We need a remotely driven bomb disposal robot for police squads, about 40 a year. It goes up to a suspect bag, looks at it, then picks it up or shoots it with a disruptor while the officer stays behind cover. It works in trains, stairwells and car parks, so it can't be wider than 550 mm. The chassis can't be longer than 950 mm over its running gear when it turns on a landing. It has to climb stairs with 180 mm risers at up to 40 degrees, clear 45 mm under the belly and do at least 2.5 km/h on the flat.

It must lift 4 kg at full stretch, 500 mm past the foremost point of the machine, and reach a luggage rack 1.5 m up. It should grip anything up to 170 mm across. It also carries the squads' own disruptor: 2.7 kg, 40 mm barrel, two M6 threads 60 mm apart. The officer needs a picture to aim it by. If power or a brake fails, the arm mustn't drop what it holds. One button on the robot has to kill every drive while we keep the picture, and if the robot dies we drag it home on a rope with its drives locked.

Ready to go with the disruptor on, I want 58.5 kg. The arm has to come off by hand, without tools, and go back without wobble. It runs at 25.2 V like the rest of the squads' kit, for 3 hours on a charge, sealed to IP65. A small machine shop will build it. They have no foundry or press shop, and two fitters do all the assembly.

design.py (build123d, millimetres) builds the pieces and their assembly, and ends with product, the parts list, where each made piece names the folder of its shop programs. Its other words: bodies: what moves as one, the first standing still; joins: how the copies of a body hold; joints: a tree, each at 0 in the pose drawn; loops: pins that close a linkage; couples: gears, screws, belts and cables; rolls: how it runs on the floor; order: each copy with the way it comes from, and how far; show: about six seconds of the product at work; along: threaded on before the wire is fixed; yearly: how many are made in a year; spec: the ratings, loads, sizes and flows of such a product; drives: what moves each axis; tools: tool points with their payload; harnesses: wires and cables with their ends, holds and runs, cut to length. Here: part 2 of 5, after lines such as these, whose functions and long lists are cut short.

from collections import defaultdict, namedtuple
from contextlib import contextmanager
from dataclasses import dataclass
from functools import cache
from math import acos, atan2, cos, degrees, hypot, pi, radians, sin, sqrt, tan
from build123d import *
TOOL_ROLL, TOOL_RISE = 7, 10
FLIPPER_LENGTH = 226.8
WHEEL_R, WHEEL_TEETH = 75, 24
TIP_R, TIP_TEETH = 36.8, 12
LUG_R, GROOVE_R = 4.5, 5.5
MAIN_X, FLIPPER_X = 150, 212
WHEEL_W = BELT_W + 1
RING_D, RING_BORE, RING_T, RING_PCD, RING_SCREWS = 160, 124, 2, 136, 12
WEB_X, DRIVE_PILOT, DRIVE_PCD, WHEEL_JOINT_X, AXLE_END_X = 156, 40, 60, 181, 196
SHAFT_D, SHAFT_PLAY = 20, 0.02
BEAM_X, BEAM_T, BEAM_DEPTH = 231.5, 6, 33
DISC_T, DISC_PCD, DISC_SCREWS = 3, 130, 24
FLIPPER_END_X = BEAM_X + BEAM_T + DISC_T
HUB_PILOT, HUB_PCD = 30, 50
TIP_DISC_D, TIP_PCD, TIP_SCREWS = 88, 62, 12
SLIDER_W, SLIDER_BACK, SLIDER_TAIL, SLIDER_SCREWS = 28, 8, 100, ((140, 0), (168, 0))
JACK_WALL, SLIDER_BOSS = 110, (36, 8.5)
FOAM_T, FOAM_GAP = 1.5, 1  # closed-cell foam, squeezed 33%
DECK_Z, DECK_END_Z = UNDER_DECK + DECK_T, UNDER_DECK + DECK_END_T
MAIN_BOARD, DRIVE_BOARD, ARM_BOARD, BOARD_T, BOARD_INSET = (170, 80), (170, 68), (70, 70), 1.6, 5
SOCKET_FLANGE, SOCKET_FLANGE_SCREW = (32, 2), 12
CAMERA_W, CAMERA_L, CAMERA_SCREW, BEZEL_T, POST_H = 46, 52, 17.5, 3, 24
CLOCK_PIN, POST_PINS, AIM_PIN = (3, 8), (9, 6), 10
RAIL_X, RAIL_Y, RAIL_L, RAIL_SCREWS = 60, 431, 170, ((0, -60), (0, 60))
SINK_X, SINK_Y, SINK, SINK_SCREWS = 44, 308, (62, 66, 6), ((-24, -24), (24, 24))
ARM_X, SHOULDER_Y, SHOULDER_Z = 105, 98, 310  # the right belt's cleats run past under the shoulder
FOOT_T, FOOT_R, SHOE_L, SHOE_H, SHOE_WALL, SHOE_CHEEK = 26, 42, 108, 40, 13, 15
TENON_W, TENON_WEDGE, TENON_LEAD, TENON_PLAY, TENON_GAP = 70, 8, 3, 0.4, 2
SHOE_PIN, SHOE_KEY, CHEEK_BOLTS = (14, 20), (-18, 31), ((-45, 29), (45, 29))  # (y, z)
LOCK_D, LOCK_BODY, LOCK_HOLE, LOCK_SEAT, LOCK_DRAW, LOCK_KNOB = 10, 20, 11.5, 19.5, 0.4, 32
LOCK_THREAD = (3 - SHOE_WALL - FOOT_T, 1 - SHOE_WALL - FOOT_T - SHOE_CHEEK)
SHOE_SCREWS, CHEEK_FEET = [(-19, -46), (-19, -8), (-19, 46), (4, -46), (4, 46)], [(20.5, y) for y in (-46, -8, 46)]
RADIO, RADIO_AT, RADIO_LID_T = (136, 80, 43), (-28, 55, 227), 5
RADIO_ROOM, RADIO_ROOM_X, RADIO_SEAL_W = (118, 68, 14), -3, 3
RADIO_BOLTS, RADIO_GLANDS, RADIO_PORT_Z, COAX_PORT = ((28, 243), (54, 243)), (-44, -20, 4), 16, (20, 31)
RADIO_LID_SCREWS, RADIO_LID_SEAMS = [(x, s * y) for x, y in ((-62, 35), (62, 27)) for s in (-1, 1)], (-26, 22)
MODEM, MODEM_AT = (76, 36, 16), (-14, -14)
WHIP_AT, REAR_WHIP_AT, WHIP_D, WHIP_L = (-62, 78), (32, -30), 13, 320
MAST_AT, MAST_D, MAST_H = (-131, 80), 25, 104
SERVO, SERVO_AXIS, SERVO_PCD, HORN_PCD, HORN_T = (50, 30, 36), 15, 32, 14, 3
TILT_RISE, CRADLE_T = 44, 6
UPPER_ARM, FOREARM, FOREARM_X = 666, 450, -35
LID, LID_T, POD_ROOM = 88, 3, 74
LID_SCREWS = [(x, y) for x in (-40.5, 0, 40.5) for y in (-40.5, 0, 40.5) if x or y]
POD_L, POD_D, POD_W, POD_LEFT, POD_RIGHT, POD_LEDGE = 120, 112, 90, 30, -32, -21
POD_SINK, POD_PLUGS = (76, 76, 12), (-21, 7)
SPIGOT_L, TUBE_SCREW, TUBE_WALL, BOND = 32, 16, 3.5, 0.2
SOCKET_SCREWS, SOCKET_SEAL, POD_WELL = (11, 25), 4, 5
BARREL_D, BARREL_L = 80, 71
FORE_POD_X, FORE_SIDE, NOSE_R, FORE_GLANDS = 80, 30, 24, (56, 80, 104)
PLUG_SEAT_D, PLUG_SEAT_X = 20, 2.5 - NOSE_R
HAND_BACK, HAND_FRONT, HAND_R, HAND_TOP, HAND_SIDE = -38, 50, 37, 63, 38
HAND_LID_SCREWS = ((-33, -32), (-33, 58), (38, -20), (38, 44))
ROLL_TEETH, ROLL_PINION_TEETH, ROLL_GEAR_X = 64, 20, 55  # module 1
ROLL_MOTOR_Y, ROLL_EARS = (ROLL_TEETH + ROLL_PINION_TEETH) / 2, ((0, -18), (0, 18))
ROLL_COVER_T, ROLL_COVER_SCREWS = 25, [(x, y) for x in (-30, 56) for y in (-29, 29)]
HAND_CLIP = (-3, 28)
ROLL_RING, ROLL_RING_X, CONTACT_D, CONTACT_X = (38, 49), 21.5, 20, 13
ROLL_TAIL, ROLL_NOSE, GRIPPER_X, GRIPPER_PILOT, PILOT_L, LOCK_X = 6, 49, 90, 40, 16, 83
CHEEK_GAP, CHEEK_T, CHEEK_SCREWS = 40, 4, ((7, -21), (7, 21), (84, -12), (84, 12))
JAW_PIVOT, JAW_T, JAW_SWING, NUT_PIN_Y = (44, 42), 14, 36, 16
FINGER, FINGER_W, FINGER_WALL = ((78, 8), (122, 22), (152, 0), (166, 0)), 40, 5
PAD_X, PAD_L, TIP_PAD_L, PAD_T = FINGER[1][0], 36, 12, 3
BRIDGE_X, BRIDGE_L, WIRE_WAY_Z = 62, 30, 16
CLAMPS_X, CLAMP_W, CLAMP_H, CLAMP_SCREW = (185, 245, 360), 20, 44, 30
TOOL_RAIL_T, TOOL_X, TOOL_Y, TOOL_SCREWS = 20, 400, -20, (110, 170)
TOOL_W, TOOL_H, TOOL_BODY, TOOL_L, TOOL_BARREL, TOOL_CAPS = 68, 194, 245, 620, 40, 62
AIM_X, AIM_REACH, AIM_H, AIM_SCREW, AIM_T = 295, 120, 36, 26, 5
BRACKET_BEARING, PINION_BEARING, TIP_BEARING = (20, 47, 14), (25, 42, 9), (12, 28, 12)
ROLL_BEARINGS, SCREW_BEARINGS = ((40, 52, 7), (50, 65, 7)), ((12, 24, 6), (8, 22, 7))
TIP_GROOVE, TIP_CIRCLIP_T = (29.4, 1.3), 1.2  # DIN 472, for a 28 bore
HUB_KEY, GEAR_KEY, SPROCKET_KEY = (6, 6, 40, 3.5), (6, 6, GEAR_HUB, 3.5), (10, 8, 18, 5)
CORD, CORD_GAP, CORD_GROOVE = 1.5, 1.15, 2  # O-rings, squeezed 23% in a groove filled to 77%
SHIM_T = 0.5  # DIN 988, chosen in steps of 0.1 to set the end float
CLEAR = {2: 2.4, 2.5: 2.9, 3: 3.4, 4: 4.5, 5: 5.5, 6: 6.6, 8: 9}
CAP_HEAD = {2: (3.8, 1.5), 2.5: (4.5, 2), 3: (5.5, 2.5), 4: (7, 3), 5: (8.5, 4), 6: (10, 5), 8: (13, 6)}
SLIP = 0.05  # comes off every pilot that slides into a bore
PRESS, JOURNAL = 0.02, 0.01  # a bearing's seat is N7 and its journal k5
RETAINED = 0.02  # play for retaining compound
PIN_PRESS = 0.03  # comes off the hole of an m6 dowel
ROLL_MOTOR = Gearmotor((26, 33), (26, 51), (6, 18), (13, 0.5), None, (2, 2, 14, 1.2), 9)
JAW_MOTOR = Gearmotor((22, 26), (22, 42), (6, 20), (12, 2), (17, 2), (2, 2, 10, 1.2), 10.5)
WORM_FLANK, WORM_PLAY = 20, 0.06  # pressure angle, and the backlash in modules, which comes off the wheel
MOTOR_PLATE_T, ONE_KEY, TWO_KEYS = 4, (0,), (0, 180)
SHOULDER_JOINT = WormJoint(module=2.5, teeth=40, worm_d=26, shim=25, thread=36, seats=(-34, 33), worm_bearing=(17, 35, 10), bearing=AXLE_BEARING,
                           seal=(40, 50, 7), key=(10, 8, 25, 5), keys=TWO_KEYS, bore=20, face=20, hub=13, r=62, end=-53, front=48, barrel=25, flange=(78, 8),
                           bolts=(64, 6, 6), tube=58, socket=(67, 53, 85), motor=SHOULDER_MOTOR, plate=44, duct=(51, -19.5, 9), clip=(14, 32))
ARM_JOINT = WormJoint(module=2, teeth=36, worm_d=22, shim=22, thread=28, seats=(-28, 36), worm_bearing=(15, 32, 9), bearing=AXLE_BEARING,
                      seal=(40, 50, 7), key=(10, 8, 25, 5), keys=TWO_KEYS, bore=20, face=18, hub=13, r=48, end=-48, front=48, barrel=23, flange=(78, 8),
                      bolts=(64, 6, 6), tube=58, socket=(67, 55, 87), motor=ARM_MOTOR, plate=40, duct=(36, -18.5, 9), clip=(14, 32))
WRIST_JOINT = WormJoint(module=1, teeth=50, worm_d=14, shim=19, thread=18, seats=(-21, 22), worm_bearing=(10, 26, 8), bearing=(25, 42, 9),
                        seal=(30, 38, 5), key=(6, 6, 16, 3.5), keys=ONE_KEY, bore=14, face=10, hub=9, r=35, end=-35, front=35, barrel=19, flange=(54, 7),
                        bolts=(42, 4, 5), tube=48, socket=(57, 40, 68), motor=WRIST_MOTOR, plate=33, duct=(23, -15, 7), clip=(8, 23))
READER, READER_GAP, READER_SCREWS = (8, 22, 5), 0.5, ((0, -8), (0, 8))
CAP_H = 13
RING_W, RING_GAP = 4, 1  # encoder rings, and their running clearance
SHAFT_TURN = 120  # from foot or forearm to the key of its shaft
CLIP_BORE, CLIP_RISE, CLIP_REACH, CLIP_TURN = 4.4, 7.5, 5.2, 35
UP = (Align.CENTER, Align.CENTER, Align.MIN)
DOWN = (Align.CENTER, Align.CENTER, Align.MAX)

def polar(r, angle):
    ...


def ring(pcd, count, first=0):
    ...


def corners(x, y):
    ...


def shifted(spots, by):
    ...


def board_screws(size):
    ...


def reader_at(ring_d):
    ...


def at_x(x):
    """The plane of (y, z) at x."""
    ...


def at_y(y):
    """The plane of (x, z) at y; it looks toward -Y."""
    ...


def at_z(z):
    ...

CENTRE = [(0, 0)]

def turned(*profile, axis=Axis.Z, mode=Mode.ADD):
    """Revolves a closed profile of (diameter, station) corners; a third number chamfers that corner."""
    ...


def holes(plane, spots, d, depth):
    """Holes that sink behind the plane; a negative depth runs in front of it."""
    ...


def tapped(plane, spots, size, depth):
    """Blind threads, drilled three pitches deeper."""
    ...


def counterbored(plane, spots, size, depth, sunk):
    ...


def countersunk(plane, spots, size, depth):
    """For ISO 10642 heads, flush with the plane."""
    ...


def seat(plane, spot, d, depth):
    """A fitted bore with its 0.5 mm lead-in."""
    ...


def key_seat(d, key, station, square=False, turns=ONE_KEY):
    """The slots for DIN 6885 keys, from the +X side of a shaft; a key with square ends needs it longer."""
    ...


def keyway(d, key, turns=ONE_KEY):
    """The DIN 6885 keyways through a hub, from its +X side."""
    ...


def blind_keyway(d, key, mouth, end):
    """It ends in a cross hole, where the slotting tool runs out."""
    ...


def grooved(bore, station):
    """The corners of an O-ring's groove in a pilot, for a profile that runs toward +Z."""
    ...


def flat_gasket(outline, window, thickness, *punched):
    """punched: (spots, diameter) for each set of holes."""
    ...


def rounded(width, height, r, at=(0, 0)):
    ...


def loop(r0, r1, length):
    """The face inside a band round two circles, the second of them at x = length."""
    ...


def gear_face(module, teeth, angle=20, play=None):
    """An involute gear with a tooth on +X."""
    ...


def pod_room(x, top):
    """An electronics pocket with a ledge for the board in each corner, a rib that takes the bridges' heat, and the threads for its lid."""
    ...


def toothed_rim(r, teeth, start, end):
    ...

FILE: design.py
def make_flipper_hub():
    start = AXLE_END_X + 1.7 + SHIM_T
    with BuildPart() as hub:
        turned((SHAFT_D, start, 0.5), (38, start, 0.5), (38, BEAM_X - 14), (66, BEAM_X - 14, 0.5), (66, BEAM_X, 0.5),
               (HUB_PILOT - SLIP, BEAM_X), (HUB_PILOT - SLIP, FLIPPER_END_X, 0.5), (SHAFT_D, FLIPPER_END_X))
        keyway(SHAFT_D, HUB_KEY, TWO_KEYS)
        holes(at_z(BEAM_X), ring(HUB_PCD, 3, 60), 8, 14)
    return hub.part


def make_hub_cap():
    with BuildPart() as cap:
        turned((CLEAR[6], 0), (27, 0), (27, 3, 1), (CLEAR[6], 3))
    return cap.part


def make_flipper_beam():
    """The side plate, with two ribs that carry the belt between the wheels, and the bed of the tensioner."""
    r0, r1 = WHEEL_R - LUG_R - 0.5, TIP_R - LUG_R - 0.5
    bed = FLIPPER_X + SLIDER_BACK - BEAM_X
    with BuildPart() as beam:
        extrude(loop(r0, r1, FLIPPER_LENGTH), BEAM_T)
        with BuildSketch():
            add(loop(r0, r1, FLIPPER_LENGTH))
            add(loop(r0 - 4.5, r1 - 4.5, FLIPPER_LENGTH), mode=Mode.SUBTRACT)
            Circle(RING_D / 2 + 3, mode=Mode.SUBTRACT)
        extrude(amount=-BEAM_DEPTH)
        with Locations((JACK_WALL - 8, 0)):
            Box(SLIDER_TAIL, SLIDER_W, -bed, align=(Align.MIN, Align.CENTER, Align.MAX))
            Box(8, SLIDER_W, BEAM_X - FLIPPER_X + 6, align=(Align.MIN, Align.CENTER, Align.MAX))
        holes(at_z(BEAM_T), [(FLIPPER_LENGTH, 0)], TIP_DISC_D + 8, BEAM_DEPTH + BEAM_T)
        seat(at_z(0), (0, 0), HUB_PILOT, -BEAM_T)
        holes(at_z(BEAM_T), ring(HUB_PCD, 3, 60), CLEAR[8], BEAM_T)
        holes(at_z(BEAM_T), ring(94, 8, 22.5), 24, BEAM_T)
        holes(at_z(BEAM_T), ring(DISC_PCD, DISC_SCREWS), 3, BEAM_T)
        tapped(at_z(bed), SLIDER_SCREWS, 6, -11.5)
    return beam.part


def make_flipper_disc():
    with BuildPart() as disc:
        Cylinder(RING_D / 2, DISC_T, align=UP)
        holes(at_z(DISC_T), CENTRE, HUB_PILOT + 0.5, DISC_T)
        holes(at_z(DISC_T), ring(HUB_PCD, 3, 60), CLEAR[8], DISC_T)
        holes(at_z(DISC_T), ring(DISC_PCD, DISC_SCREWS), CLEAR[3], DISC_T)
    return disc.part


def make_tensioner():
    """Holds the tip wheel's bearing between a shoulder and a circlip; a jack screw in its tail pushes it out along two slots."""
    with BuildPart() as slider:
        with BuildSketch(at_z(-7)) as outline:
            Circle(20)
            Rectangle(SLIDER_TAIL, SLIDER_W, align=(Align.MAX, Align.CENTER))
            fillet(outline.vertices().filter_by_position(Axis.X, -20, -5), 10)
            with Locations(*shifted(SLIDER_SCREWS, (-FLIPPER_LENGTH, 0))):
                SlotOverall(14, 6.2, mode=Mode.SUBTRACT)
        extrude(amount=7 + SLIDER_BACK)
        Cylinder(SLIDER_BOSS[0] / 2, SLIDER_BOSS[1], align=DOWN)
        seat(at_z(-SLIDER_BOSS[1]), (0, 0), TIP_BEARING[1] - PRESS, -SLIDER_BOSS[1] - TIP_BEARING[2] / 2)
        holes(at_z(-TIP_BEARING[2] / 2), CENTRE, *TIP_GROOVE)
        holes(at_z(SLIDER_BACK), CENTRE, 24, SLIDER_BACK)
        holes(at_x(-SLIDER_TAIL), CENTRE, 5, -10)
    return slider.part


def tip_screws():
    return ring(TIP_PCD, TIP_SCREWS, 180 / TIP_TEETH)


def make_tip_wheel():
    """One of the two halves that stand either side of the tensioner."""
    face = WHEEL_W / 2
    with BuildPart() as wheel:
        toothed_rim(TIP_R, TIP_TEETH, SLIDER_BACK + 1.5, face)
        with Locations((0, 0, TIP_BEARING[2] / 2)):
            Cylinder(8.5, 5, align=UP)
        with Locations((0, 0, face)):
            Cylinder(12, RING_T + 0.5, align=UP)
        seat(at_z(TIP_BEARING[2] / 2), (0, 0), TIP_BEARING[0] + SLIP, -face)
        tapped(at_z(face), tip_screws(), 3, 7)
    return wheel.part


def make_tip_disc():
    with BuildPart() as disc:
        Cylinder(TIP_DISC_D / 2, RING_T, align=UP)
        holes(at_z(RING_T), CENTRE, 24.5, RING_T)
        holes(at_z(RING_T), tip_screws() + ring(46, TIP_SCREWS), CLEAR[3], RING_T)
    return disc.part


def make_tip_axle():
    end = WHEEL_W / 2 + RING_T
    with BuildPart() as axle:
        turned((0, -end), (TIP_BEARING[0] + JOURNAL, -end, 0.5), (TIP_BEARING[0] + JOURNAL, end, 0.5), (0, end))
        for side in (-1, 1):
            tapped(at_z(side * end), CENTRE, 6, side * 12)
    return axle.part


# ---------------------------------------------------------------- Deck fittings, radio and mast

RAIL_SECTION = [(7.8, 0), (7.8, 3.4), (10.6, 6.2), (10.6, 6.8), (7.9, 9.5)]  # half of a MIL-STD-1913 rail


def rail_outline():
    return RAIL_SECTION + [(-x, z) for x, z in reversed(RAIL_SECTION)]


def make_accessory_rail():
    top = RAIL_SECTION[-1][1]
    with BuildPart() as rail:
        with BuildSketch(at_y(0)):
            Polygon(*rail_outline(), align=None)
        extrude(amount=RAIL_L / 2, both=True)
        with Locations((0, 0, top)), GridLocations(0, 10, 1, 16):
            Box(30, 5.3, 3, align=DOWN, mode=Mode.SUBTRACT)
        counterbored(at_z(top), RAIL_SCREWS, 4, top, top - 3)
    return rail.part


def heat_sink(size, screws, pitch):
    with BuildPart() as sink:
        with BuildSketch():
            RectangleRounded(size[0], size[1], 4)
        extrude(amount=size[2])
        with Locations((0, 0, size[2])), GridLocations(0, pitch, 1, 7):
            Box(size[0], pitch / 2 + 0.5, size[2] / 2, align=DOWN, mode=Mode.SUBTRACT)
        counterbored(at_z(size[2]), screws, 3, size[2], size[2] - 3)
    return sink.part


def make_deck_sink():
    return heat_sink(SINK, SINK_SCREWS, 6)


def make_camera_body():
    with BuildPart() as body:
        with BuildSketch():
            RectangleRounded(CAMERA_W, CAMERA_W, 4)
        extrude(amount=-CAMERA_L)
        holes(at_z(0), CENTRE, 36, 3)
        holes(at_z(0), CENTRE, 32, CAMERA_L - 7)
        holes(at_z(0), CENTRE, 12, CAMERA_L)  # M12 x 1.5 gland
        tapped(at_z(0), corners(CAMERA_SCREW, CAMERA_SCREW), 3, 7)
        holes(at_y(-CAMERA_W / 2), [(0, -CAMERA_L / 2)], 6, 10)
        holes(at_y(-CAMERA_W / 2), [(0, -CAMERA_L / 2 - POST_PINS[1])], CLOCK_PIN[0] + 0.1, 4)
    return body.part


def make_camera_bezel():
    with BuildPart() as bezel:
        with BuildSketch():
            RectangleRounded(CAMERA_W, CAMERA_W, 4)
            Circle(16, mode=Mode.SUBTRACT)
        extrude(amount=BEZEL_T)
        holes(at_z(BEZEL_T), corners(CAMERA_SCREW, CAMERA_SCREW), CLEAR[3], BEZEL_T)
    return bezel.part


def make_camera_post():
    with BuildPart() as post:
        turned((CLEAR[6], 0), (26, 0, 0.5), (26, 12), (18, 16), (18, POST_H, 0.5), (CLEAR[6], POST_H))
        for z, x, way in zip((0, POST_H), POST_PINS, (-1, 1)):
            holes(at_z(z), [(-x, 0)], CLOCK_PIN[0] - PIN_PRESS, way * 7)
    return post.part


def make_socket_flange():
    """Guards the radio's socket."""
    side, thickness = SOCKET_FLANGE
    with BuildPart() as flange:
        extrude(rounded(side, side, 3), thickness)
        holes(at_z(thickness), CENTRE, 23.5, thickness)
        holes(at_z(thickness), corners(SOCKET_FLANGE_SCREW, SOCKET_FLANGE_SCREW), CLEAR[3], thickness)
    return flange.part


def make_bollard():
    """Takes the pull of the tether or of a lowering rope."""
    with BuildPart() as bollard:
        turned((0, 0), (18, 0, 0.5), (18, 42), (44, 48), (56, 57), (56, 65), (46, 76), (0, 76))
        tapped(at_z(0), CENTRE, 8, -22)
    return bollard.part


def tenon_outline(low, high):
    """(y, z) above the deck: the front flank is upright, and the rear one makes the wedge."""
    rear = lambda z: (SHOE_H - z) * tan(radians(TENON_WEDGE)) - TENON_W / 2
    return (rear(low), low), (TENON_W / 2, low), (TENON_W / 2, high), (rear(high), high)


def shoe_block(start, end):
    """A slice of the shoe's outline, from x = start to end."""
    extrude(rounded(SHOE_WALL + FOOT_T + SHOE_CHEEK, SHOE_L, 6, ((SHOE_CHEEK - SHOE_WALL) / 2, 0)), SHOE_H)
    with Locations((start, 0)):
        Box(end - start, SHOE_L, SHOE_H, align=(Align.MIN, Align.CENTER, Align.MIN), mode=Mode.INTERSECT)


def make_arm_shoe():
    """The arm's foot drops into it and wedges without play; a dowel in the wall lets it in one way round only."""
    half = FOOT_T / 2
    with BuildPart() as shoe:
        shoe_block(-half - SHOE_WALL, half)
        with BuildSketch(at_x(half)):
            Polygon(*tenon_outline(0, SHOE_H), align=None)
        extrude(amount=-FOOT_T - TENON_PLAY, mode=Mode.SUBTRACT)
        tapped(at_z(0), SHOE_SCREWS, 6, -15)
        tapped(at_x(half), CHEEK_BOLTS, 8, 17)
        seat(at_x(-half - SHOE_WALL), SHOE_PIN, LOCK_BODY, -SHOE_WALL)
        holes(at_x(-half), [SHOE_KEY], 6 - PIN_PRESS, SHOE_WALL)
    return shoe.part


def make_shoe_cheek():
    """Shuts the shoe's pocket; the lock pin screws into it and clamps the foot against it."""
    outside = FOOT_T / 2 + SHOE_CHEEK
    with BuildPart() as cheek:
        shoe_block(FOOT_T / 2, outside)
        tapped(at_z(0), CHEEK_FEET, 6, -15)
        holes(at_x(outside), CHEEK_BOLTS, CLEAR[8], SHOE_CHEEK)
        holes(at_x(outside), [SHOE_PIN], LOCK_D, SHOE_CHEEK)
    return cheek.part


def lock_pin_blank():
    (start, tip), body, relief = LOCK_THREAD, LOCK_BODY - SLIP, LOCK_D - 2.3
    cone = lambda d: (d, (d - LOCK_SEAT) / 2 + LOCK_DRAW - SHOE_WALL)
    with BuildPart() as blank:
        turned((0, tip), (LOCK_D, tip, 2), (LOCK_D, start), (relief, start), (relief, start + 4), (LOCK_D, start + 4), cone(LOCK_D), cone(body),
               (body, 3), (LOCK_KNOB, 3, 0.5), (LOCK_KNOB, 16, 1), (0, 16))
    return blank.part


def make_lock_pin():
    """Its cone meets the foot's seat off centre, and so draws the foot down into the wedge and across against the cheek."""
    blank = lock_pin_blank()
    with BuildPart() as pin:
        add(blank)
        with BuildSketch(at_z(3)):
            with PolarLocations(LOCK_KNOB / 2 + 4, 6):
                Circle(6.5)
        extrude(amount=13, mode=Mode.SUBTRACT)
    return pin.part


def make_arm_foot():
    """X points up and Y forward from the shoulder's axis; the ear behind carries the radio module."""
    deck, j = DECK_Z - SHOULDER_Z, SHOULDER_JOINT
    ear = (RADIO_AT[2] - SHOULDER_Z, RADIO_AT[1] - RADIO[1] / 2 - SHOULDER_Y)
    pin, sunk = (deck + SHOE_PIN[1] + LOCK_DRAW, SHOE_PIN[0]), (LOCK_SEAT - LOCK_HOLE) / 2
    with BuildPart() as foot:
        with BuildSketch() as outline:
            Circle(FOOT_R)
            tenon = [(deck + z, y) for y, z in tenon_outline(TENON_GAP, SHOE_H + 4)]
            Polygon(tenon[1], tenon[0], tenon[3], (ear[0] - 14, -FOOT_R), (0, -FOOT_R), (0, FOOT_R), (ear[0] - 14, FOOT_R), tenon[2], align=None)
            with Locations(ear):
                Rectangle(32, 60, align=(Align.MIN, Align.MIN))
            fillet(outline.vertices().filter_by_position(Axis.X, deck + SHOE_H, ear[0] + 33), 9)
        extrude(amount=FOOT_T)
        chamfer(foot.edges().filter_by(Axis.Y).group_by(Axis.X)[0], TENON_LEAD)
        seat(at_z(0), (0, 0), j.pilot, -18)
        holes(at_z(FOOT_T), CENTRE, 12, FOOT_T)  # M12 x 1.5 gland
        counterbored(at_z(FOOT_T), j.output_bolts, 6, FOOT_T, 8.5)
        holes(at_z(0), ring(j.bolts[0], 2, SHAFT_TURN), 6 + SLIP, -10)
        counterbored(at_z(0), [(z - SHOULDER_Z, y - SHOULDER_Y) for y, z in RADIO_BOLTS], 6, -FOOT_T, -10)
        holes(at_z(FOOT_T), [pin], LOCK_HOLE, FOOT_T)
        with Locations((*pin, FOOT_T)):
            Cone(LOCK_HOLE / 2, LOCK_SEAT / 2, sunk, align=DOWN, mode=Mode.SUBTRACT)
        with BuildSketch(at_z(FOOT_T)):
            with Locations((deck, SHOE_KEY[0])):
                SlotCenterToCenter(2 * SHOE_KEY[1], 13)
        extrude(amount=-5, mode=Mode.SUBTRACT)
        extrude(rounded(52, 56, 9, (-72, 0)), FOOT_T - 8, mode=Mode.SUBTRACT)
    return foot.part


def modem_ears():
    return [(s * (MODEM[0] / 2 + 4), 0) for s in (-1, 1)]


def radio_room(margin=0):
    w, d, r = RADIO_ROOM
    return rounded(w + 2 * margin, d + 2 * margin, r + margin, (RADIO_ROOM_X, 0))


def make_radio_gasket():
    return flat_gasket(radio_room(RADIO_SEAL_W), radio_room(), FOAM_T)


def make_radio_box():
    """The gasket lies in a rebate, so that the lid with its mast sits on the metal rim."""
    w, d, h = RADIO
    with BuildPart() as box:
        with BuildSketch():
            RectangleRounded(w, d, 5)
        extrude(amount=h)
        extrude(Pos(0, 0, 5) * radio_room(), h, mode=Mode.SUBTRACT)
        extrude(Pos(0, 0, h) * radio_room(RADIO_SEAL_W), -FOAM_GAP, mode=Mode.SUBTRACT)
        tapped(at_z(h), RADIO_LID_SCREWS, 4, 9)
        holes(at_z(5), shifted(modem_ears(), MODEM_AT), 3, 5)
        holes(at_x(w / 2), shifted(RADIO_BOLTS, (-RADIO_AT[1], -RADIO_AT[2])), 6, 20)
        holes(at_y(d / 2), [(x, RADIO_PORT_Z) for x in RADIO_GLANDS], 12, -8)  # M12 x 1.5 glands
        holes(at_y(-d / 2), [COAX_PORT], 7, 8)
    return box.part


def make_radio_lid():
    """It runs out to the left as the bracket of the camera mast, and to the rear as that of the second whip."""
    mast, whip, rear = shifted((MAST_AT, WHIP_AT, REAR_WHIP_AT), (-RADIO_AT[0], -RADIO_AT[1]))
    with BuildPart() as lid:
        with BuildSketch():
            RectangleRounded(RADIO[0] - 1, RADIO[1] + 4, 5)
            with Locations((mast[0] - 18, RADIO[1] / 2 + 2)):
                RectangleRounded(80, 44, 10, align=(Align.MIN, Align.MAX))
            SlotCenterPoint((rear[0] - 12, rear[1] + 30), rear, 28)
        extrude(amount=RADIO_LID_T)
        with Locations(*[(x, 0, RADIO_LID_T) for x in RADIO_LID_SEAMS]):
            Box(3.2, 2 * RADIO[1], 0.6, align=DOWN, mode=Mode.SUBTRACT)
        holes(at_z(RADIO_LID_T), RADIO_LID_SCREWS, CLEAR[4], RADIO_LID_T)
        holes(at_z(RADIO_LID_T), [mast], CLEAR[8], RADIO_LID_T)
        holes(at_z(RADIO_LID_T), [whip, rear], 12, RADIO_LID_T)  # M12 x 1.5 antenna bases
    return lid.part


def make_mast():
    with BuildPart() as mast:
        turned((0, 0), (MAST_D, 0, 0.5), (MAST_D, MAST_H - 4), (40, MAST_H - 4, 0.5), (40, MAST_H, 0.5), (0, MAST_H))
        tapped(at_z(0), CENTRE, 8, -18)
        holes(at_z(MAST_H), ring(SERVO_PCD, 4, 45), CLEAR[2.5], 4)
    return mast.part


def make_pan_bracket():
    back = SERVO[2] - 21
    with BuildPart() as bracket:
        with Locations((-13, 0)):
            Box(13 + back + 4, SERVO[1], 4, align=(Align.MIN, Align.CENTER, Align.MIN))
        with Locations((back, 0)):
            Box(4, SERVO[1], TILT_RISE + 16, align=(Align.MIN, Align.CENTER, Align.MIN))
        fillet(bracket.edges().filter_by(Axis.Y).sort_by_distance((back, 0, 4))[0], 3.2)
        holes(at_z(4), ring(HORN_PCD, 4, 45), CLEAR[2.5], 4)
        holes(at_x(back + 4), shifted(ring(SERVO_PCD, 4, 45), (0, TILT_RISE)), CLEAR[2.5], 4)
    return bracket.part


def make_camera_cradle():
    """On the tilt servo's horn; X points down to the shelf that the camera stands on."""
    shelf = CAMERA_W / 2
    with BuildPart() as cradle:
        with Locations((-12, 0)):
            Box(12 + shelf + CRADLE_T, 24, CRADLE_T, align=(Align.MIN, Align.CENTER, Align.MIN))
        with Locations((shelf, 0)):
            Box(CRADLE_T, 24, 40, align=(Align.MIN, Align.CENTER, Align.MIN))
        fillet(cradle.edges().filter_by(Axis.Y).sort_by_distance((shelf, 0, CRADLE_T))[0], 3.2)
        counterbored(at_z(CRADLE_T), ring(HORN_PCD, 4, 45), 2.5, CRADLE_T, 2.8)
        holes(at_x(shelf + CRADLE_T), [(0, CRADLE_T + shelf)], CLEAR[6], CRADLE_T)
    return cradle.part


# ---------------------------------------------------------------- Worm gearboxes of shoulder, elbow and wrist

def cap_outline(j):
    """The wheel's barrel, and a corner that covers the cable's way into the tube."""
    with BuildSketch() as outline:
        Circle(j.r)
        Rectangle(j.front, j.r, align=(Align.MIN, Align.MIN))
        fillet(outline.vertices().filter_by(lambda v: v.X > 1 and v.Y > 1), 4.2)
    return outline.sketch


def joint_housing(j):
    (socket_d, floor, mouth), (duct_y, duct_z, duct_d) = j.socket, j.duct
    worm = (j.centre, 0)
    with BuildPart() as housing:
        with BuildSketch(at_z(j.back)) as outline:
            Circle(j.r)
            with Locations((j.end, 0)):
                Rectangle(j.front - j.end, j.centre, align=(Align.MIN, Align.MIN))
            if j.end > -j.r:
                fillet(outline.vertices().sort_by_distance((j.end, sqrt(j.r ** 2 - j.end ** 2), 0))[0], 11)
            else:
                split(bisect_by=at_y(j.centre))
        extrude(amount=j.barrel - j.back)
        with BuildSketch(at_x(j.end)):
            with Locations((j.centre, (j.barrel + j.back) / 2)):
                Circle((j.barrel - j.back) / 2)
        extrude(amount=j.front - j.end)
        with Locations(at_x(j.front)), Locations(worm):
            Cylinder(socket_d / 2, mouth - j.front, align=UP)
        if j.front < j.r:  # the socket is square on the side where it runs into the wheel's barrel
            side = j.centre - socket_d / 2
            with Locations((j.front, side)):
                Box(mouth - j.front, socket_d / 2, socket_d, align=(Align.MIN, Align.MIN, Align.CENTER))
            for z, depth in ((j.barrel, -socket_d), (j.back, socket_d)):
                holes(at_z(z), CENTRE, 2 * j.r + 2, depth)
            with BuildSketch(at_z(j.back)) as web:
                Circle(j.r)
                with Locations((0, side)):
                    Rectangle(mouth, 10, align=(Align.MIN, Align.MIN))
                fillet(web.vertices().sort_by_distance((j.front, side, 0))[0], 4.1)
            extrude(amount=j.barrel - j.back)
        # The wheel's room and its inner bearing
        seat(at_z(j.barrel), (0, 0), j.room, j.barrel + j.hub)
        seat(at_z(-j.hub), (0, 0), j.bearing[1] - PRESS, j.bearing[2])
        holes(at_z(j.back), CENTRE, j.bearing[1] - 5, -3)
        holes(at_z(j.back), CENTRE, j.ring + 2 * RING_GAP, -RING_GAP)
        tapped(at_z(j.barrel), j.cover_screws, 3, 6)
        tapped(at_z(j.back), j.cover_screws[1:], 3, -6)
        tapped(at_z(j.back), shifted(READER_SCREWS, reader_at(j.ring)) + j.clip_screw, 2.5, -4.5)
        # The worm's bore, the motor plate's threads and the tube's socket
        seat(at_x(j.end), worm, j.worm_bearing[1] + RETAINED, j.end - floor)
        tapped(at_x(j.end), shifted(j.cap_screws, worm), 3, -9)
        tapped(at_x(floor), shifted(j.plate_screws, worm), 3, 7)
        seat(at_x(mouth), worm, j.tube_end, mouth - floor)
        holes(at_z(socket_d / 2), [(floor + x, j.centre) for x in SOCKET_SCREWS], CLEAR[3], socket_d)
        holes(at_y(j.centre - socket_d / 2), [(floor + x, 0) for x in SOCKET_SCREWS], CLEAR[3], socket_d)
        holes(at_y(j.centre), [(j.grease_plug, 0)], 6, j.r)
        # The cable's way from the cap into the tube
        holes(at_x(floor), [(duct_y, duct_z)], duct_d, floor - j.front + 5)
        with BuildSketch(at_z(j.back)):
            with Locations((j.front - 11, duct_y)):
                SlotOverall(18, duct_d)
        extrude(amount=duct_z - j.back, mode=Mode.SUBTRACT)
    return housing.part


def joint_cover(j):
    bore, boss = j.bearing[1] - PRESS, j.bearing[1] + 7
    with BuildPart() as cover:
        turned((bore, j.hub, 0.5), (boss, j.hub, 0.5), (boss, j.barrel - 5), (j.room - SLIP, j.barrel - 5, 0.5), *grooved(j.room, j.barrel - 2),
               (j.room - SLIP, j.barrel), (2 * j.r, j.barrel), (2 * j.r, j.cover, 0.5), (j.seal[1], j.cover, 0.5), (j.seal[1], j.seat), (bore, j.seat))
        holes(at_z(j.cover), j.cover_screws, CLEAR[3], j.cover - j.barrel)
    return cover.part


def cap_room(j):
    duct_y, _, duct_d = j.duct
    with BuildSketch() as room:
        Circle(j.r - 2.5)
        with Locations((j.front - 17, duct_y - 4)):
            RectangleRounded(30, duct_d + 9, 4.5)
        with Locations(*j.cover_screws[1:]):
            Circle(5, mode=Mode.SUBTRACT)
        offset(amount=-4.2)
        offset(amount=4.2)
    return room.sketch


def cap_gasket(j):
    return flat_gasket(cap_outline(j), cap_room(j), FOAM_T, (j.cover_screws[1:], 3.2))


def cable_cap(j):
    with BuildPart() as cap:
        extrude(cap_outline(j), -CAP_H)
        extrude(cap_room(j), 2 - CAP_H, mode=Mode.SUBTRACT)
        holes(at_z(0), j.cover_screws[1:], CLEAR[3], CAP_H)
    return cap.part


def worm_cap(j):
    d, nose = j.worm_bearing[1], j.seats[0] - j.worm_bearing[2] - SHIM_T - j.end
    with BuildPart() as cap:
        turned((0, 4), (0, 3 - nose), (d - 5, 3 - nose), (d - 5, -nose), (d - SLIP, -nose, 0.5), *grooved(d, -1.5), (d - SLIP, 0),
               (2 * j.barrel, 0), (2 * j.barrel, 4, 0.5))
        holes(at_z(4), j.cap_screws, CLEAR[3], 4)
    return cap.part


def motor_plate(j):
    """Screwed to the motor on the bench, then to the socket's floor from the tube's side; its nose stops the worm's near bearing."""
    d, nose, top = j.worm_bearing[1], j.seats[1] + j.worm_bearing[2] - j.socket[1], MOTOR_PLATE_T
    with BuildPart() as plate:
        turned((j.motor.boss[0], -1), (d - 4, -1), (d - 4, nose), (d - SLIP, nose, 0.5), (d - SLIP, 0), (j.plate + 6.5, 0), (j.plate + 6.5, top, 0.3), (j.motor.boss[0], top, 0.5))
        holes(at_z(top), j.plate_screws, CLEAR[3], top)
        holes(at_z(top), ring(j.motor.screws[0], 4, 45), CLEAR[j.motor.screws[1]], top + 1)
        holes(at_z(top), [(j.duct[0] - j.centre, j.duct[1])], j.duct[2], top)
    return plate.part


def worm_blank(j):
    """The far collar is small enough to pass the wheel's throat as the worm is screwed in."""
    journal, width = j.worm_bearing[0] + JOURNAL, j.worm_bearing[2]
    (far, near), half, collar, nose = j.seats, j.thread / 2, j.worm_d - 2 * j.module - 0.2, j.worm_bearing[0] - 0.2
    tip, relief, run_out = j.worm_d + 2 * j.module, j.worm_d - 2.5 * j.module - 0.5, half + 5 * j.module
    with BuildPart() as blank:
        turned((0, far - width), (journal, far - width, 0.5), (journal, far), (collar, far), (collar, -run_out), (relief, -run_out),
               (relief, -half), (tip, -half), (tip, half), (relief, half), (relief, run_out), (j.worm_d - 2, run_out), (j.worm_d - 2, near),
               (journal, near), (journal, near + width), (nose, near + width + 1), (nose, j.worm_end, 0.3), (0, j.worm_end))
        holes(at_z(j.worm_end), CENTRE, j.motor.shaft[0] + RETAINED, j.worm_end - j.motor_x + j.motor.shaft[1] + 1)  # F7, to slide over the motor's shaft
    return blank.part

def worm(j):
    """One start, right-handed, straight flanks."""
    lead, root, top = pi * j.module, j.worm_d / 2 - 1.25 * j.module, j.worm_d / 2 + 1.2 * j.module
    gap = lambda r: lead / 4 + (r - j.worm_d / 2) * tan(radians(WORM_FLANK))
    turns = int(j.thread / 2 / lead) + 2
    with BuildPart() as groove:
        with BuildSketch(at_y(0)):
            Polygon((root, -gap(root)), (top, -gap(top)), (top, gap(top)), (root, gap(root)), align=None)
        sweep(path=Edge.make_helix(lead, lead, j.worm_d / 2), is_frenet=True)
    zone = Solid.make_cylinder(top + 1, j.thread + 1, at_z(-j.thread / 2 - 0.5))
    blank = worm_blank(j)
    with BuildPart() as screw:
        add(blank)
        for k in range(-turns, turns):
            if turn := (Pos(0, 0, k * lead) * groove.part) & zone:
                add(turn, mode=Mode.SUBTRACT)
        blind_keyway(j.motor.shaft[0], j.motor.key, j.worm_end, j.keyway_end)
    return screw.part


def wheel_flank(j, r, z, side):
    """The angle from a tooth's middle to its flank at radius r and height z: what the worm's thread leaves as both turn."""
    lead, reach, angles = pi * j.module, j.worm_d / 2 + 1.25 * j.module, []
    for step in range(-160, 161):
        x, y = polar(r, step / 5)
        if (away := hypot(j.centre - x, z)) <= reach:
            half = lead / 4 + (away - j.worm_d / 2) * tan(radians(WORM_FLANK)) - WORM_PLAY * j.module / 2
            wall = lead * atan2(z, j.centre - x) / (2 * pi) + side * half
            angles.append(side * (step / 5 - degrees(2 * (y - wall) / (j.module * j.teeth))))
    return side * min(angles)


def make_worm_wheel(j):
    """Bought, with finished bore: its throated teeth wrap round the worm and touch it along a line. A tooth stands on +X."""
    bore, pitch, step = j.bearing[0], j.module * j.teeth, 360 / j.teeth
    outside, rim, sections = pitch / 2 + 1.5 * j.module, pitch - 7 * j.module, []
    for z in [(j.face + 0.6) * k / 4 for k in range(-2, 3)]:
        root = j.centre - sqrt((j.worm_d / 2 + 1.2 * j.module) ** 2 - z ** 2)
        radii = [root + (outside + 0.4 - root) * k / 4 for k in range(5)]
        a, b = ([(*polar(r, turn + wheel_flank(j, r, z, side)), z) for r in radii] for side, turn in ((1, 0), (-1, step)))
        sections.append(Wire([Edge.make_spline(a, parameters=range(5)), Edge.make_line(a[-1], b[-1]), Edge.make_spline(b[::-1], parameters=range(5)), Edge.make_line(b[0], a[0])]))
    with BuildPart() as wheel:
        Cylinder(outside, j.face)
        Torus(j.centre, j.worm_d / 2 - j.module, mode=Mode.SUBTRACT)
        if rim > bore + 22:
            for side in (-1, 1):
                holes(at_z(side * j.face / 2), CENTRE, rim, side * j.face / 4)
        turned((0, -j.hub), (bore + 9, -j.hub), (bore + 9, 1 - j.hub), (bore + 17, 1 - j.hub), (bore + 17, j.hub - 1), (bore + 9, j.hub - 1), (bore + 9, j.hub), (0, j.hub))
        seat(at_z(j.hub), (0, 0), bore + SLIP, 2 * j.hub)  # F7, to pass over the journal
        keyway(bore, j.key, j.keys)
        with PolarLocations(0, j.teeth):
            add(Solid.make_loft(sections), mode=Mode.SUBTRACT)
    return wheel.part


def joint_shaft(j):
    """Hollow, so that the harness twists along the axis."""
    d, groove = j.bearing[0] + JOURNAL, circlip_sizes(j.bearing[0])
    with BuildPart() as shaft:
        turned((j.bore, j.back - 4, 1), (d, j.back - 4, 0.5), (d, -j.seat - groove[1] - 0.1), (groove[0], -j.seat - groove[1] - 0.1), (groove[0], -j.seat), (d, -j.seat),  # DIN 471 groove
               (d, j.seat), (j.seal[0], j.seat, 0.5), (j.seal[0], j.cover + 1), (j.flange[0], j.cover + 1, 0.5), (j.flange[0], j.output, 0.5),
               (j.pilot - SLIP, j.output), (j.pilot - SLIP, j.output + 3, 0.5), (j.bore, j.output + 3, 1))
        holes(at_z(j.output), j.output_bolts, j.bolts[2], j.flange[1])
        key_seat(j.bearing[0], j.key, 0, True, j.keys)
        if j is ARM_JOINT:
            holes(at_z(j.output), ring(j.bolts[0], 2), 6 - PIN_PRESS, j.flange[1])
    return shaft.part


def make_shoulder_housing():
    return joint_housing(SHOULDER_JOINT)


def make_shoulder_cover():
    return joint_cover(SHOULDER_JOINT)


def make_shoulder_cable_cap():
    return cable_cap(SHOULDER_JOINT)


def make_shoulder_cap_gasket():
    return cap_gasket(SHOULDER_JOINT)


def make_shoulder_worm_cap():
    return worm_cap(SHOULDER_JOINT)


def make_shoulder_worm():
    return worm(SHOULDER_JOINT)


def make_shoulder_motor_plate():
    return motor_plate(SHOULDER_JOINT)


def make_joint_housing():
    return joint_housing(ARM_JOINT)


def make_joint_cover():
    return joint_cover(ARM_JOINT)


def make_joint_cable_cap():
    return cable_cap(ARM_JOINT)


def make_joint_cap_gasket():
    return cap_gasket(ARM_JOINT)


def make_joint_worm_cap():
    return worm_cap(ARM_JOINT)


def make_joint_worm():
    return worm(ARM_JOINT)


def make_joint_motor_plate():
    return motor_plate(ARM_JOINT)


def make_joint_shaft():
    return joint_shaft(ARM_JOINT)


def make_wrist_housing():
    return joint_housing(WRIST_JOINT)


def make_wrist_cover():
    return joint_cover(WRIST_JOINT)


def make_wrist_cable_cap():
    return cable_cap(WRIST_JOINT)


def make_wrist_cap_gasket():
    return cap_gasket(WRIST_JOINT)


def make_wrist_worm_cap():
    return worm_cap(WRIST_JOINT)


def make_wrist_worm():
    return worm(WRIST_JOINT)


def make_wrist_motor_plate():
    return motor_plate(WRIST_JOINT)


def make_wrist_shaft():
    return joint_shaft(WRIST_JOINT)


# ---------------------------------------------------------------- Arm

def arm_tube(j, length):
    """Eight screws hold a gearbox on its turned end, so that it comes off with its motor; the other end is bonded over a pod's spigot."""
    bore, spots = j.tube - 2 * TUBE_WALL, [(0, z) for z in SOCKET_SCREWS]
    with BuildPart() as tube:
        turned((bore, 0), (j.tube_end - SLIP, 0, 0.5), *grooved(j.tube_end, SOCKET_SEAL), (j.tube_end - SLIP, SPIGOT_L + 0.5),
               (j.tube, SPIGOT_L + 0.5), (j.tube, length), (bore, length))
        holes(at_y(-j.tube / 2), spots, 3, j.tube)
        holes(at_x(j.tube / 2), spots, 3, j.tube)
        holes(at_y(-j.tube / 2), [(0, length - TUBE_SCREW)], CLEAR[4], j.tube)
    return tube.part


UPPER_TUBE = (UPPER_ARM - POD_L - SHOULDER_JOINT.socket[1] - ARM_JOINT.socket[1]) / 2
FORE_TUBE = FOREARM - WRIST_JOINT.socket[1] - FORE_POD_X - LID / 2


def make_upper_arm_tube():
    return arm_tube(ARM_JOINT, UPPER_TUBE)


def make_forearm_tube():
    return arm_tube(WRIST_JOINT, FORE_TUBE)


def arm_pod_blank():
    spigot, end = ARM_JOINT.tube - 2 * TUBE_WALL - BOND, POD_L / 2 + SPIGOT_L
    with BuildPart() as blank:
        turned((40, -end, 1), (spigot, -end, 1), (spigot, -POD_L / 2), (ARM_JOINT.tube, -POD_L / 2), (POD_D, -LID / 2), (POD_D, LID / 2),
               (ARM_JOINT.tube, POD_L / 2), (spigot, POD_L / 2), (spigot, end, 1), (40, end, 1), axis=Axis.X)
    return blank.part


def make_arm_pod():
    """Joins the two tubes of the upper arm and holds the board that drives shoulder and elbow."""
    blank = arm_pod_blank()
    with BuildPart() as pod:
        add(blank)
        with Locations((0, 0, POD_RIGHT)):
            Box(2 * POD_L, POD_W, POD_LEFT - POD_RIGHT, align=UP, mode=Mode.INTERSECT)
        pod_room(0, POD_LEFT)
        holes(at_z(POD_LEDGE), board_screws(ARM_BOARD), 3, POD_LEDGE - POD_RIGHT)
        holes(at_y(-POD_W / 2), [(x, 8) for x in POD_PLUGS], 16, 10)  # M16 x 1.5 accessory ports
        holes(at_z(POD_LEFT), [(s * (POD_L / 2 + TUBE_SCREW), 0) for s in (-1, 1)], 4, 2 * POD_LEFT)
    return pod.part


def make_pod_lid():
    with BuildPart() as lid:
        with BuildSketch():
            RectangleRounded(LID + 1, LID + 1, 4)
        extrude(amount=LID_T)
        holes(at_z(LID_T), LID_SCREWS, CLEAR[3], LID_T)
    return lid.part


def make_pod_gasket():
    return flat_gasket(rounded(LID, LID, 4), rounded(POD_ROOM, POD_ROOM, 7), FOAM_T, (LID_SCREWS, 3.2))


def make_pod_sink():
    return heat_sink(POD_SINK, board_screws(ARM_BOARD), 7.5)


def make_elbow_barrel():
    """The fluted spacer that steps the forearm toward the centre line."""
    j = ARM_JOINT
    with BuildPart() as barrel:
        with BuildSketch():
            Circle(BARREL_D / 2)
            with PolarLocations(BARREL_D / 2 + 5, 6):
                Circle(13, mode=Mode.SUBTRACT)
        extrude(amount=BARREL_L)
        Cylinder((46 - SLIP) / 2, BARREL_L + 3, align=UP)
        holes(at_z(BARREL_L + 3), CENTRE, 40, BARREL_L - 5)
        seat(at_z(0), (0, 0), j.pilot, -8)
        holes(at_z(BARREL_L), j.output_bolts, CLEAR[6], BARREL_L)
    return barrel.part


def make_forearm_root():
    """Flange, nose and electronics pod in one; X runs from the elbow's axis toward the wrist."""
    front, top, flange = FORE_POD_X + LID / 2, FORE_SIDE - LID_T, 12
    with BuildPart() as root:
        with BuildSketch(at_z(-FORE_SIDE)) as outline:
            Circle(NOSE_R)
            Rectangle(FORE_POD_X, 2 * NOSE_R, align=(Align.MIN, Align.CENTER))
            with Locations((FORE_POD_X, 0)):
                RectangleRounded(LID, POD_W, 4)
            fillet(outline.vertices().filter_by(lambda v: abs(abs(v.Y) - NOSE_R) < 0.01 and v.X > 1), 14)
        extrude(amount=FORE_SIDE + top)
        with BuildSketch(at_z(-FORE_SIDE)):
            Circle(POD_W / 2)
            Rectangle(FORE_POD_X, POD_W, align=(Align.MIN, Align.CENTER))
        extrude(amount=flange)
        with Locations(at_x(front)):
            Cylinder(WRIST_JOINT.tube / 2 - TUBE_WALL - BOND / 2, SPIGOT_L, align=UP)
        pod_room(FORE_POD_X, top)
        tapped(at_z(POD_LEDGE), shifted(board_screws(ARM_BOARD), (FORE_POD_X, 0)), 3, 5.5)
        holes(at_x(front + SPIGOT_L), CENTRE, 30, SPIGOT_L + 8)
        holes(at_z(FORE_SIDE), [(front + TUBE_SCREW, 0)], 4, 2 * FORE_SIDE)
        counterbored(at_z(top), ARM_JOINT.output_bolts, 6, FORE_SIDE + top, FORE_SIDE + top - flange)
        seat(at_z(top), (0, 0), 28, FORE_SIDE + top)
        seat(at_z(-FORE_SIDE), (0, 0), 46, -4)
        holes(at_x(0), CENTRE, 14.5, -FORE_POD_X)
        holes(at_x(0), CENTRE, 16, NOSE_R)  # M16 x 1.5 plug
        holes(at_x(PLUG_SEAT_X), CENTRE, PLUG_SEAT_D, NOSE_R)  # spot face for the plug's O-ring
        holes(at_y(-POD_W / 2), [(x, 12) for x in FORE_GLANDS], 12, 10)  # M12 x 1.5 glands
    return root.part


def make_elbow_cap():
    with BuildPart() as cap:
        turned((0, -6), (28.06, -6, 0.5), (28.06, 0), (38, 0), (38, 3, 1.5), (0, 3))  # pressed in
    return cap.part


# ---------------------------------------------------------------- Hand and gripper

def hand_outline():
    with BuildSketch() as outline:
        with Locations((HAND_BACK, -HAND_R)):
            Rectangle(HAND_FRONT - HAND_BACK, HAND_R + HAND_TOP, align=(Align.MIN, Align.MIN))
        fillet(outline.vertices().group_by(Axis.X)[0], 5)
    return outline.sketch


def hand_room():
    return rounded(66, HAND_R + HAND_TOP - 9, 10.5, (HAND_BACK + 38, (HAND_TOP - HAND_R + 1) / 2))


def make_hand_gasket():
    return flat_gasket(hand_outline(), hand_room(), FOAM_T, (HAND_LID_SCREWS, 3.2))


def make_hand_housing():
    """X is the roll axis and Z the wrist's pitch axis."""
    top, floor = HAND_SIDE - LID_T, 8 - HAND_SIDE
    with BuildPart() as hand:
        extrude(Pos(0, 0, -HAND_SIDE) * hand_outline(), HAND_SIDE + top)
        extrude(Pos(0, 0, floor) * hand_room(), 2 * HAND_SIDE, mode=Mode.SUBTRACT)
        seat(at_z(-HAND_SIDE), (0, 0), WRIST_JOINT.pilot, -8)
        holes(at_z(floor), WRIST_JOINT.output_bolts, CLEAR[5], 8)
        tapped(at_z(top), HAND_LID_SCREWS, 3, 7)
        holes(at_z(floor), shifted([HAND_CLIP], (CLIP_REACH, 0)), 2.5, 8)
        tapped(at_z(floor), [(ROLL_RING_X + y, 0) for _, y in READER_SCREWS], 2.5, 4.5)
        seat(at_x(HAND_FRONT), (0, 0), ROLL_BEARINGS[0][1] - PRESS, ROLL_BEARINGS[0][2])
        holes(at_x(HAND_FRONT), CENTRE, 49, 30)
        holes(at_x(HAND_FRONT), [(ROLL_MOTOR_Y, 0)], ROLL_MOTOR.head[0] + 0.1, 30)
        tapped(at_x(HAND_FRONT), shifted(ROLL_EARS, (ROLL_MOTOR_Y, 0)), 3, 7)
        tapped(at_x(HAND_FRONT), ROLL_COVER_SCREWS, 4, 10)
        holes(at_x(HAND_BACK), CENTRE, 22.5, -6)
        holes(at_x(HAND_BACK), ring(32, 3), 3, -6)
    return hand.part


def make_hand_lid():
    with BuildPart() as lid:
        extrude(hand_outline(), LID_T)
        holes(at_z(LID_T), HAND_LID_SCREWS, CLEAR[3], LID_T)
    return lid.part


def make_roll_cover():
    """Covers the roll gears and holds the front bearing; Z is the roll axis and X points to the motor."""
    _, d, width = ROLL_BEARINGS[1]
    with BuildPart() as cover:
        with BuildSketch():
            with Locations((-HAND_R, 0)):
                RectangleRounded(HAND_R + HAND_TOP, 2 * HAND_SIDE, 6, align=(Align.MIN, Align.CENTER))
        extrude(amount=ROLL_COVER_T)
        holes(at_z(0), CENTRE, ROLL_TEETH + 5, -15)
        seat(at_z(15), (0, 0), d - PRESS, -width)
        holes(at_z(0), CENTRE, d - 4, -ROLL_COVER_T)
        with BuildSketch():
            with Locations((ROLL_MOTOR_Y - 5, 0)):
                RectangleRounded(40, 47, 9)
        extrude(amount=7, mode=Mode.SUBTRACT)
        holes(at_z(0), [(ROLL_MOTOR_Y, 0)], 26, -15)
        holes(at_z(0), [(ROLL_MOTOR_Y, 0)], 16.5, -22)
        counterbored(at_z(ROLL_COVER_T), ROLL_COVER_SCREWS, 4, ROLL_COVER_T, 8)
    return cover.part


def make_roll_shaft():
    """Hollow round the jaw motor, with the roll gear cut on it and the gripper's socket in its nose.
    The cones of two countersunk screws draw the gripper home onto its O-ring"""
    (rear, _, _), (front, _, _) = ROLL_BEARINGS
    ledge = GRIPPER_X - PILOT_L - CORD_GAP
    with BuildPart() as shaft:
        extrude(Pos(0, 0, ROLL_GEAR_X) * gear_face(1, ROLL_TEETH), 8)
        holes(at_z(GRIPPER_X), CENTRE, 40, GRIPPER_X)
        turned((CONTACT_D, ROLL_TAIL, 0.5), (ROLL_RING[0], ROLL_TAIL, 1), (ROLL_RING[0], ROLL_RING_X + RING_W / 2), (rear - 0.5, ROLL_RING_X + RING_W / 2),
               (rear - 0.5, HAND_FRONT - 9), (rear + JOURNAL, HAND_FRONT - 8), (rear + JOURNAL, HAND_FRONT),
               (rear + 4, HAND_FRONT), (rear + 4, ROLL_GEAR_X), (front + 5, ROLL_GEAR_X), (front + 5, HAND_FRONT + 15),
               (front + JOURNAL, HAND_FRONT + 15), (front + JOURNAL, HAND_FRONT + 23), (ROLL_NOSE, HAND_FRONT + 24), (ROLL_NOSE, GRIPPER_X, 0.5),
               (GRIPPER_PILOT, GRIPPER_X, 0.5), (GRIPPER_PILOT, ledge), (35, ledge), (35, ROLL_TAIL + 4), (CONTACT_D, ROLL_TAIL + 4))
        for turn in (0, 180):
            countersunk(Plane(Rot(0, 0, turn) * at_y(-ROLL_NOSE / 2).location), [(0, LOCK_X)], 5, ROLL_NOSE / 2)
    return shaft.part


def make_roll_pinion():
    with BuildPart() as pinion:
        extrude(gear_face(1, ROLL_PINION_TEETH), 10)
        turned((0, 10), (14, 10), (14, 17, 0.5), (0, 17))
        holes(at_z(17), CENTRE, ROLL_MOTOR.shaft[0], 17)
        keyway(ROLL_MOTOR.shaft[0], ROLL_MOTOR.key)
        holes(at_x(0), [(0, 13.5)], 4, 8)
    return pinion.part


def make_gripper_base():
    wall = 6
    with BuildPart() as base:
        Box(14, 56, CHEEK_GAP, align=(Align.MIN, Align.CENTER, Align.CENTER))
        with Locations(at_x(0)):
            Cylinder((GRIPPER_PILOT - SLIP) / 2, PILOT_L, align=DOWN)
        holes(at_x(0), CENTRE, JAW_MOTOR.head[0] + 1, PILOT_L)
        seat(at_x(14), (0, 0), SCREW_BEARINGS[0][1] - PRESS, 14 - wall)
        holes(at_x(wall), CENTRE, 21.4, 2.5)
        holes(at_x(wall), CENTRE, JAW_MOTOR.boss[0] + 0.1, wall)
        holes(at_x(wall), ring(JAW_MOTOR.screws[0], 4, 45), CLEAR[2], wall)
        holes(at_x(14), [(0, WIRE_WAY_Z)], 4.2, 30)
        for side in (-1, 1):
            tapped(at_z(side * CHEEK_GAP / 2), CHEEK_SCREWS[:2], 4, side * 10)
        holes(at_y(-GRIPPER_PILOT / 2), [(LOCK_X - GRIPPER_X, 0)], 5, GRIPPER_PILOT)
    return base.part


def make_gripper_cheek():
    x, y = JAW_PIVOT
    half = [(0, 28), (x - 10, y + 11), (x + 10, y + 11), (BRIDGE_X + BRIDGE_L, 18)]
    with BuildPart() as cheek:
        with BuildSketch() as outline:
            Polygon(*[(u, -v) for u, v in half], *reversed(half), align=None)
            fillet(outline.vertices(), 5)
        extrude(amount=CHEEK_T)
        holes(at_z(CHEEK_T), CHEEK_SCREWS, CLEAR[4], CHEEK_T)
        holes(at_z(CHEEK_T), [(x, -y), (x, y)], 8 - PIN_PRESS, CHEEK_T)
    return cheek.part


def make_gripper_bridge():
    """Holds the jaw screw's front bearing, and the camera that looks out between the jaws."""
    with BuildPart() as bridge:
        Box(BRIDGE_L, 34, CHEEK_GAP, align=(Align.MIN, Align.CENTER, Align.CENTER))
        seat(at_x(0), (0, 0), SCREW_BEARINGS[1][1] - PRESS, -SCREW_BEARINGS[1][2])
        holes(at_x(0), CENTRE, 16.5, -11)
        holes(at_x(BRIDGE_L), CENTRE, 19.2, BRIDGE_L - 10)
        with BuildSketch(at_z(13)):
            SlotOverall(37, 7)
        extrude(amount=CHEEK_GAP, mode=Mode.SUBTRACT)
        holes(at_z(CHEEK_GAP / 2), [(14, 0)], 6.6, CHEEK_GAP / 2)
        for side in (-1, 1):
            tapped(at_z(side * CHEEK_GAP / 2), shifted(CHEEK_SCREWS[2:], (-BRIDGE_X, 0)), 4, side * 10)
    return bridge.part


JAW_SCREW, JAW_THREAD = 12, (27, BRIDGE_X - 1.5)  # M12 x 1.5, which locks itself
JAW_KEYWAY = (6, 16)


def make_jaw_screw():
    (rear, _, w0), (front, _, w1) = SCREW_BEARINGS
    (start, end), core = JAW_THREAD, JAW_SCREW - 2
    with BuildPart() as screw:
        turned((0, 6), (rear + JOURNAL, 6, 0.5), (rear + JOURNAL, 6 + w0), (15, 6 + w0), (15, start - 3), (core, start - 3), (core, start),
               (JAW_SCREW, start), (JAW_SCREW, end, 0.8), (core, end), (core, BRIDGE_X - SHIM_T), (front + JOURNAL / 2, BRIDGE_X - SHIM_T),
               (front + JOURNAL / 2, BRIDGE_X + w1, 0.5), (0, BRIDGE_X + w1))
        holes(at_z(6), CENTRE, JAW_MOTOR.shaft[0], -14.5)
        blind_keyway(JAW_MOTOR.shaft[0], JAW_MOTOR.key, *JAW_KEYWAY)
    return screw.part


def make_jaw_nut():
    """A crosshead whose two pins work in the forks of the jaws."""
    with BuildPart() as nut:
        with BuildSketch(at_x(-7)):
            RectangleRounded(2 * NUT_PIN_Y + 12, 24, 2)
            with Locations((-26.5, 0), (26.5, 0)):
                RectangleRounded(36, JAW_T + 0.4, 2.2, mode=Mode.SUBTRACT)
        extrude(amount=14)
        holes(at_x(7), CENTRE, JAW_SCREW, 14)
        holes(at_z(12), [(0, -NUT_PIN_Y), (0, NUT_PIN_Y)], 6 - PIN_PRESS, 24)
    return nut.part


def finger_face(behind):
    """The corners of the line that lies so far behind the face of a finger's pads."""
    spots = [Vector(x, depth - JAW_PIVOT[1]) for x, depth in FINGER]
    normals = [Vector(0, 0, 1).cross(b - a).normalized() for a, b in zip(spots, spots[1:])]
    return [spot + (m + n) * (behind / (1 + m.dot(n))) for spot, m, n in zip(spots, normals[:1] + normals, normals + normals[-1:])]


def make_jaw():
    """Drawn shut, about its pivot. The wide finger has a vee that cradles pipes and reaches round large rounds, and a flat tip for small things."""
    face, back = finger_face(PAD_T), finger_face(PAD_T + FINGER_WALL)
    fork = Rot(0, 0, -90 - JAW_SWING / 2)
    with BuildPart() as jaw:
        with BuildSketch() as outline:
            Circle(11)
            Polygon((0, 11), (0, -11), (56, -12), *face, back[3], (PAD_X + 4, 1), (60, 10), align=None)
            with Locations(fork):
                Rectangle(30, 15, align=(Align.MIN, Align.CENTER))
            fillet(outline.vertices().filter_by(lambda v: -12 < v.Y < -3 and abs(v.X) < 12 or 50 < v.X < 62), 3)
            with Locations(fork * Pos(34, 0)):
                SlotOverall(24, 6.1, mode=Mode.SUBTRACT)
        extrude(amount=JAW_T / 2, both=True)
        with BuildSketch():
            Polygon(*face, *reversed(back), align=None)
        extrude(amount=FINGER_W / 2, both=True)
        for corner in (face[1], back[2]):
            fillet(jaw.edges().filter_by(Axis.Z).filter_by_position(Axis.X, corner.X - 0.01, corner.X + 0.01), 4)
        holes(at_z(JAW_T / 2), CENTRE, 8.05, JAW_T)
        holes(at_z(JAW_T / 2), [(26, 0), (44, -1)], 9, JAW_T)
        holes(at_z(JAW_T / 2), [(66, -4), (86, -8)], 14, JAW_T)
    return jaw.part


def finger_pad(length):
    with BuildPart() as pad:
        extrude(rounded(length, FINGER_W, 2), PAD_T)
    return pad.part


def make_jaw_pad():
    return finger_pad(PAD_L)


def make_tip_pad():
    return finger_pad(TIP_PAD_L)


# ---------------------------------------------------------------- Tool mount

def clamp_half(bore, height, screw, pin=None):
    """Two of them, turned against each other, are drawn shut round a tube across a 1 mm gap."""
    with BuildPart() as clamp:
        with BuildSketch() as outline:
            with Locations((0, 0.5)):
                Rectangle(2 * screw + 13, height - 0.5, align=(Align.CENTER, Align.MIN))
            Circle(bore / 2, mode=Mode.SUBTRACT)
        extrude(amount=CLAMP_W / 2, both=True)
        counterbored(at_y(height), [(screw, 0)], 5, -height, 13.5 - height)
        tapped(at_y(0.5), [(-screw, 0)], 5, 13)
        holes(at_y(height), CENTRE, 6, -height)
        if pin:
            holes(at_y(height), [(pin, 0)], CLOCK_PIN[0] - PIN_PRESS, -height)
    return clamp.part


def make_tool_clamp():
    return clamp_half(WRIST_JOINT.tube, CLAMP_H, CLAMP_SCREW)


def make_aim_clamp():
    return clamp_half(TOOL_BARREL, AIM_H, AIM_SCREW, AIM_PIN)


def tool_screws():
    return [(TOOL_X + x * cos(radians(TOOL_RISE)), TOOL_Y - x * sin(radians(TOOL_RISE))) for x in TOOL_SCREWS]


def make_tool_rail():
    """Deep enough to hold the tool's aim sideways, and to stand the tool clear of the wrist."""
    (x, y), back, knee = tool_screws()[1], CLAMPS_X[0] - 14, CLAMPS_X[-1] + 14
    with BuildPart() as rail:
        with BuildSketch() as outline:
            Polygon((back, -18), (knee, -18), (x + 16, y - 20), (x + 16, y + 16), (knee, 18), (back, 18), align=None)
            fillet(outline.vertices(), 8)
            for a, b in zip(CLAMPS_X, CLAMPS_X[1:]):
                with Locations(((a + b) / 2, 0)):
                    SlotOverall(b - a - CLAMP_W, 15, mode=Mode.SUBTRACT)
        extrude(amount=TOOL_RAIL_T)
        holes(at_z(TOOL_RAIL_T), [(u, 0) for u in CLAMPS_X] + tool_screws(), CLEAR[6], TOOL_RAIL_T)
    return rail.part


def make_aim_arm():
    with BuildPart() as arm:
        with BuildSketch():
            with Locations((AIM_REACH / 2, 0)):
                RectangleRounded(AIM_REACH + 28, 28, 6)
        extrude(amount=AIM_T)
        holes(at_z(AIM_T), [(0, 0), (AIM_REACH, 0)], CLEAR[6], AIM_T)
        holes(at_z(AIM_T), [(0, AIM_PIN), (AIM_REACH - POST_PINS[0], 0)], CLOCK_PIN[0] + SLIP, AIM_T)
    return arm.part


# ---------------------------------------------------------------- Boards

def bare_board(size):
    with BuildPart() as board:
        with BuildSketch():
            RectangleRounded(*size, BOARD_INSET)
        extrude(amount=BOARD_T)
        holes(at_z(BOARD_T), board_screws(size), 3.2, BOARD_T)
    return board.part


def make_main_board():
    return bare_board(MAIN_BOARD)


def make_drive_board():
    return bare_board(DRIVE_BOARD)


def make_arm_board():
    return bare_board(ARM_BOARD)


# ---------------------------------------------------------------- Bought parts

def hex_socket(across, top, depth):
    with BuildSketch(at_z(top)) as socket:
        RegularPolygon(across / 2, 6, major_radius=False)
    extrude(socket.sketch, -depth, mode=Mode.SUBTRACT)


def make_cap_screw(size, length):
    head, key = CAP_HEAD[size]
    with BuildPart() as screw:
        turned((0, -length), (size, -length, 0.1 * size), (size, 0), (head, 0), (head, size, 0.1 * size), (0, size))
        hex_socket(key, size, 0.55 * size)
    return screw.part
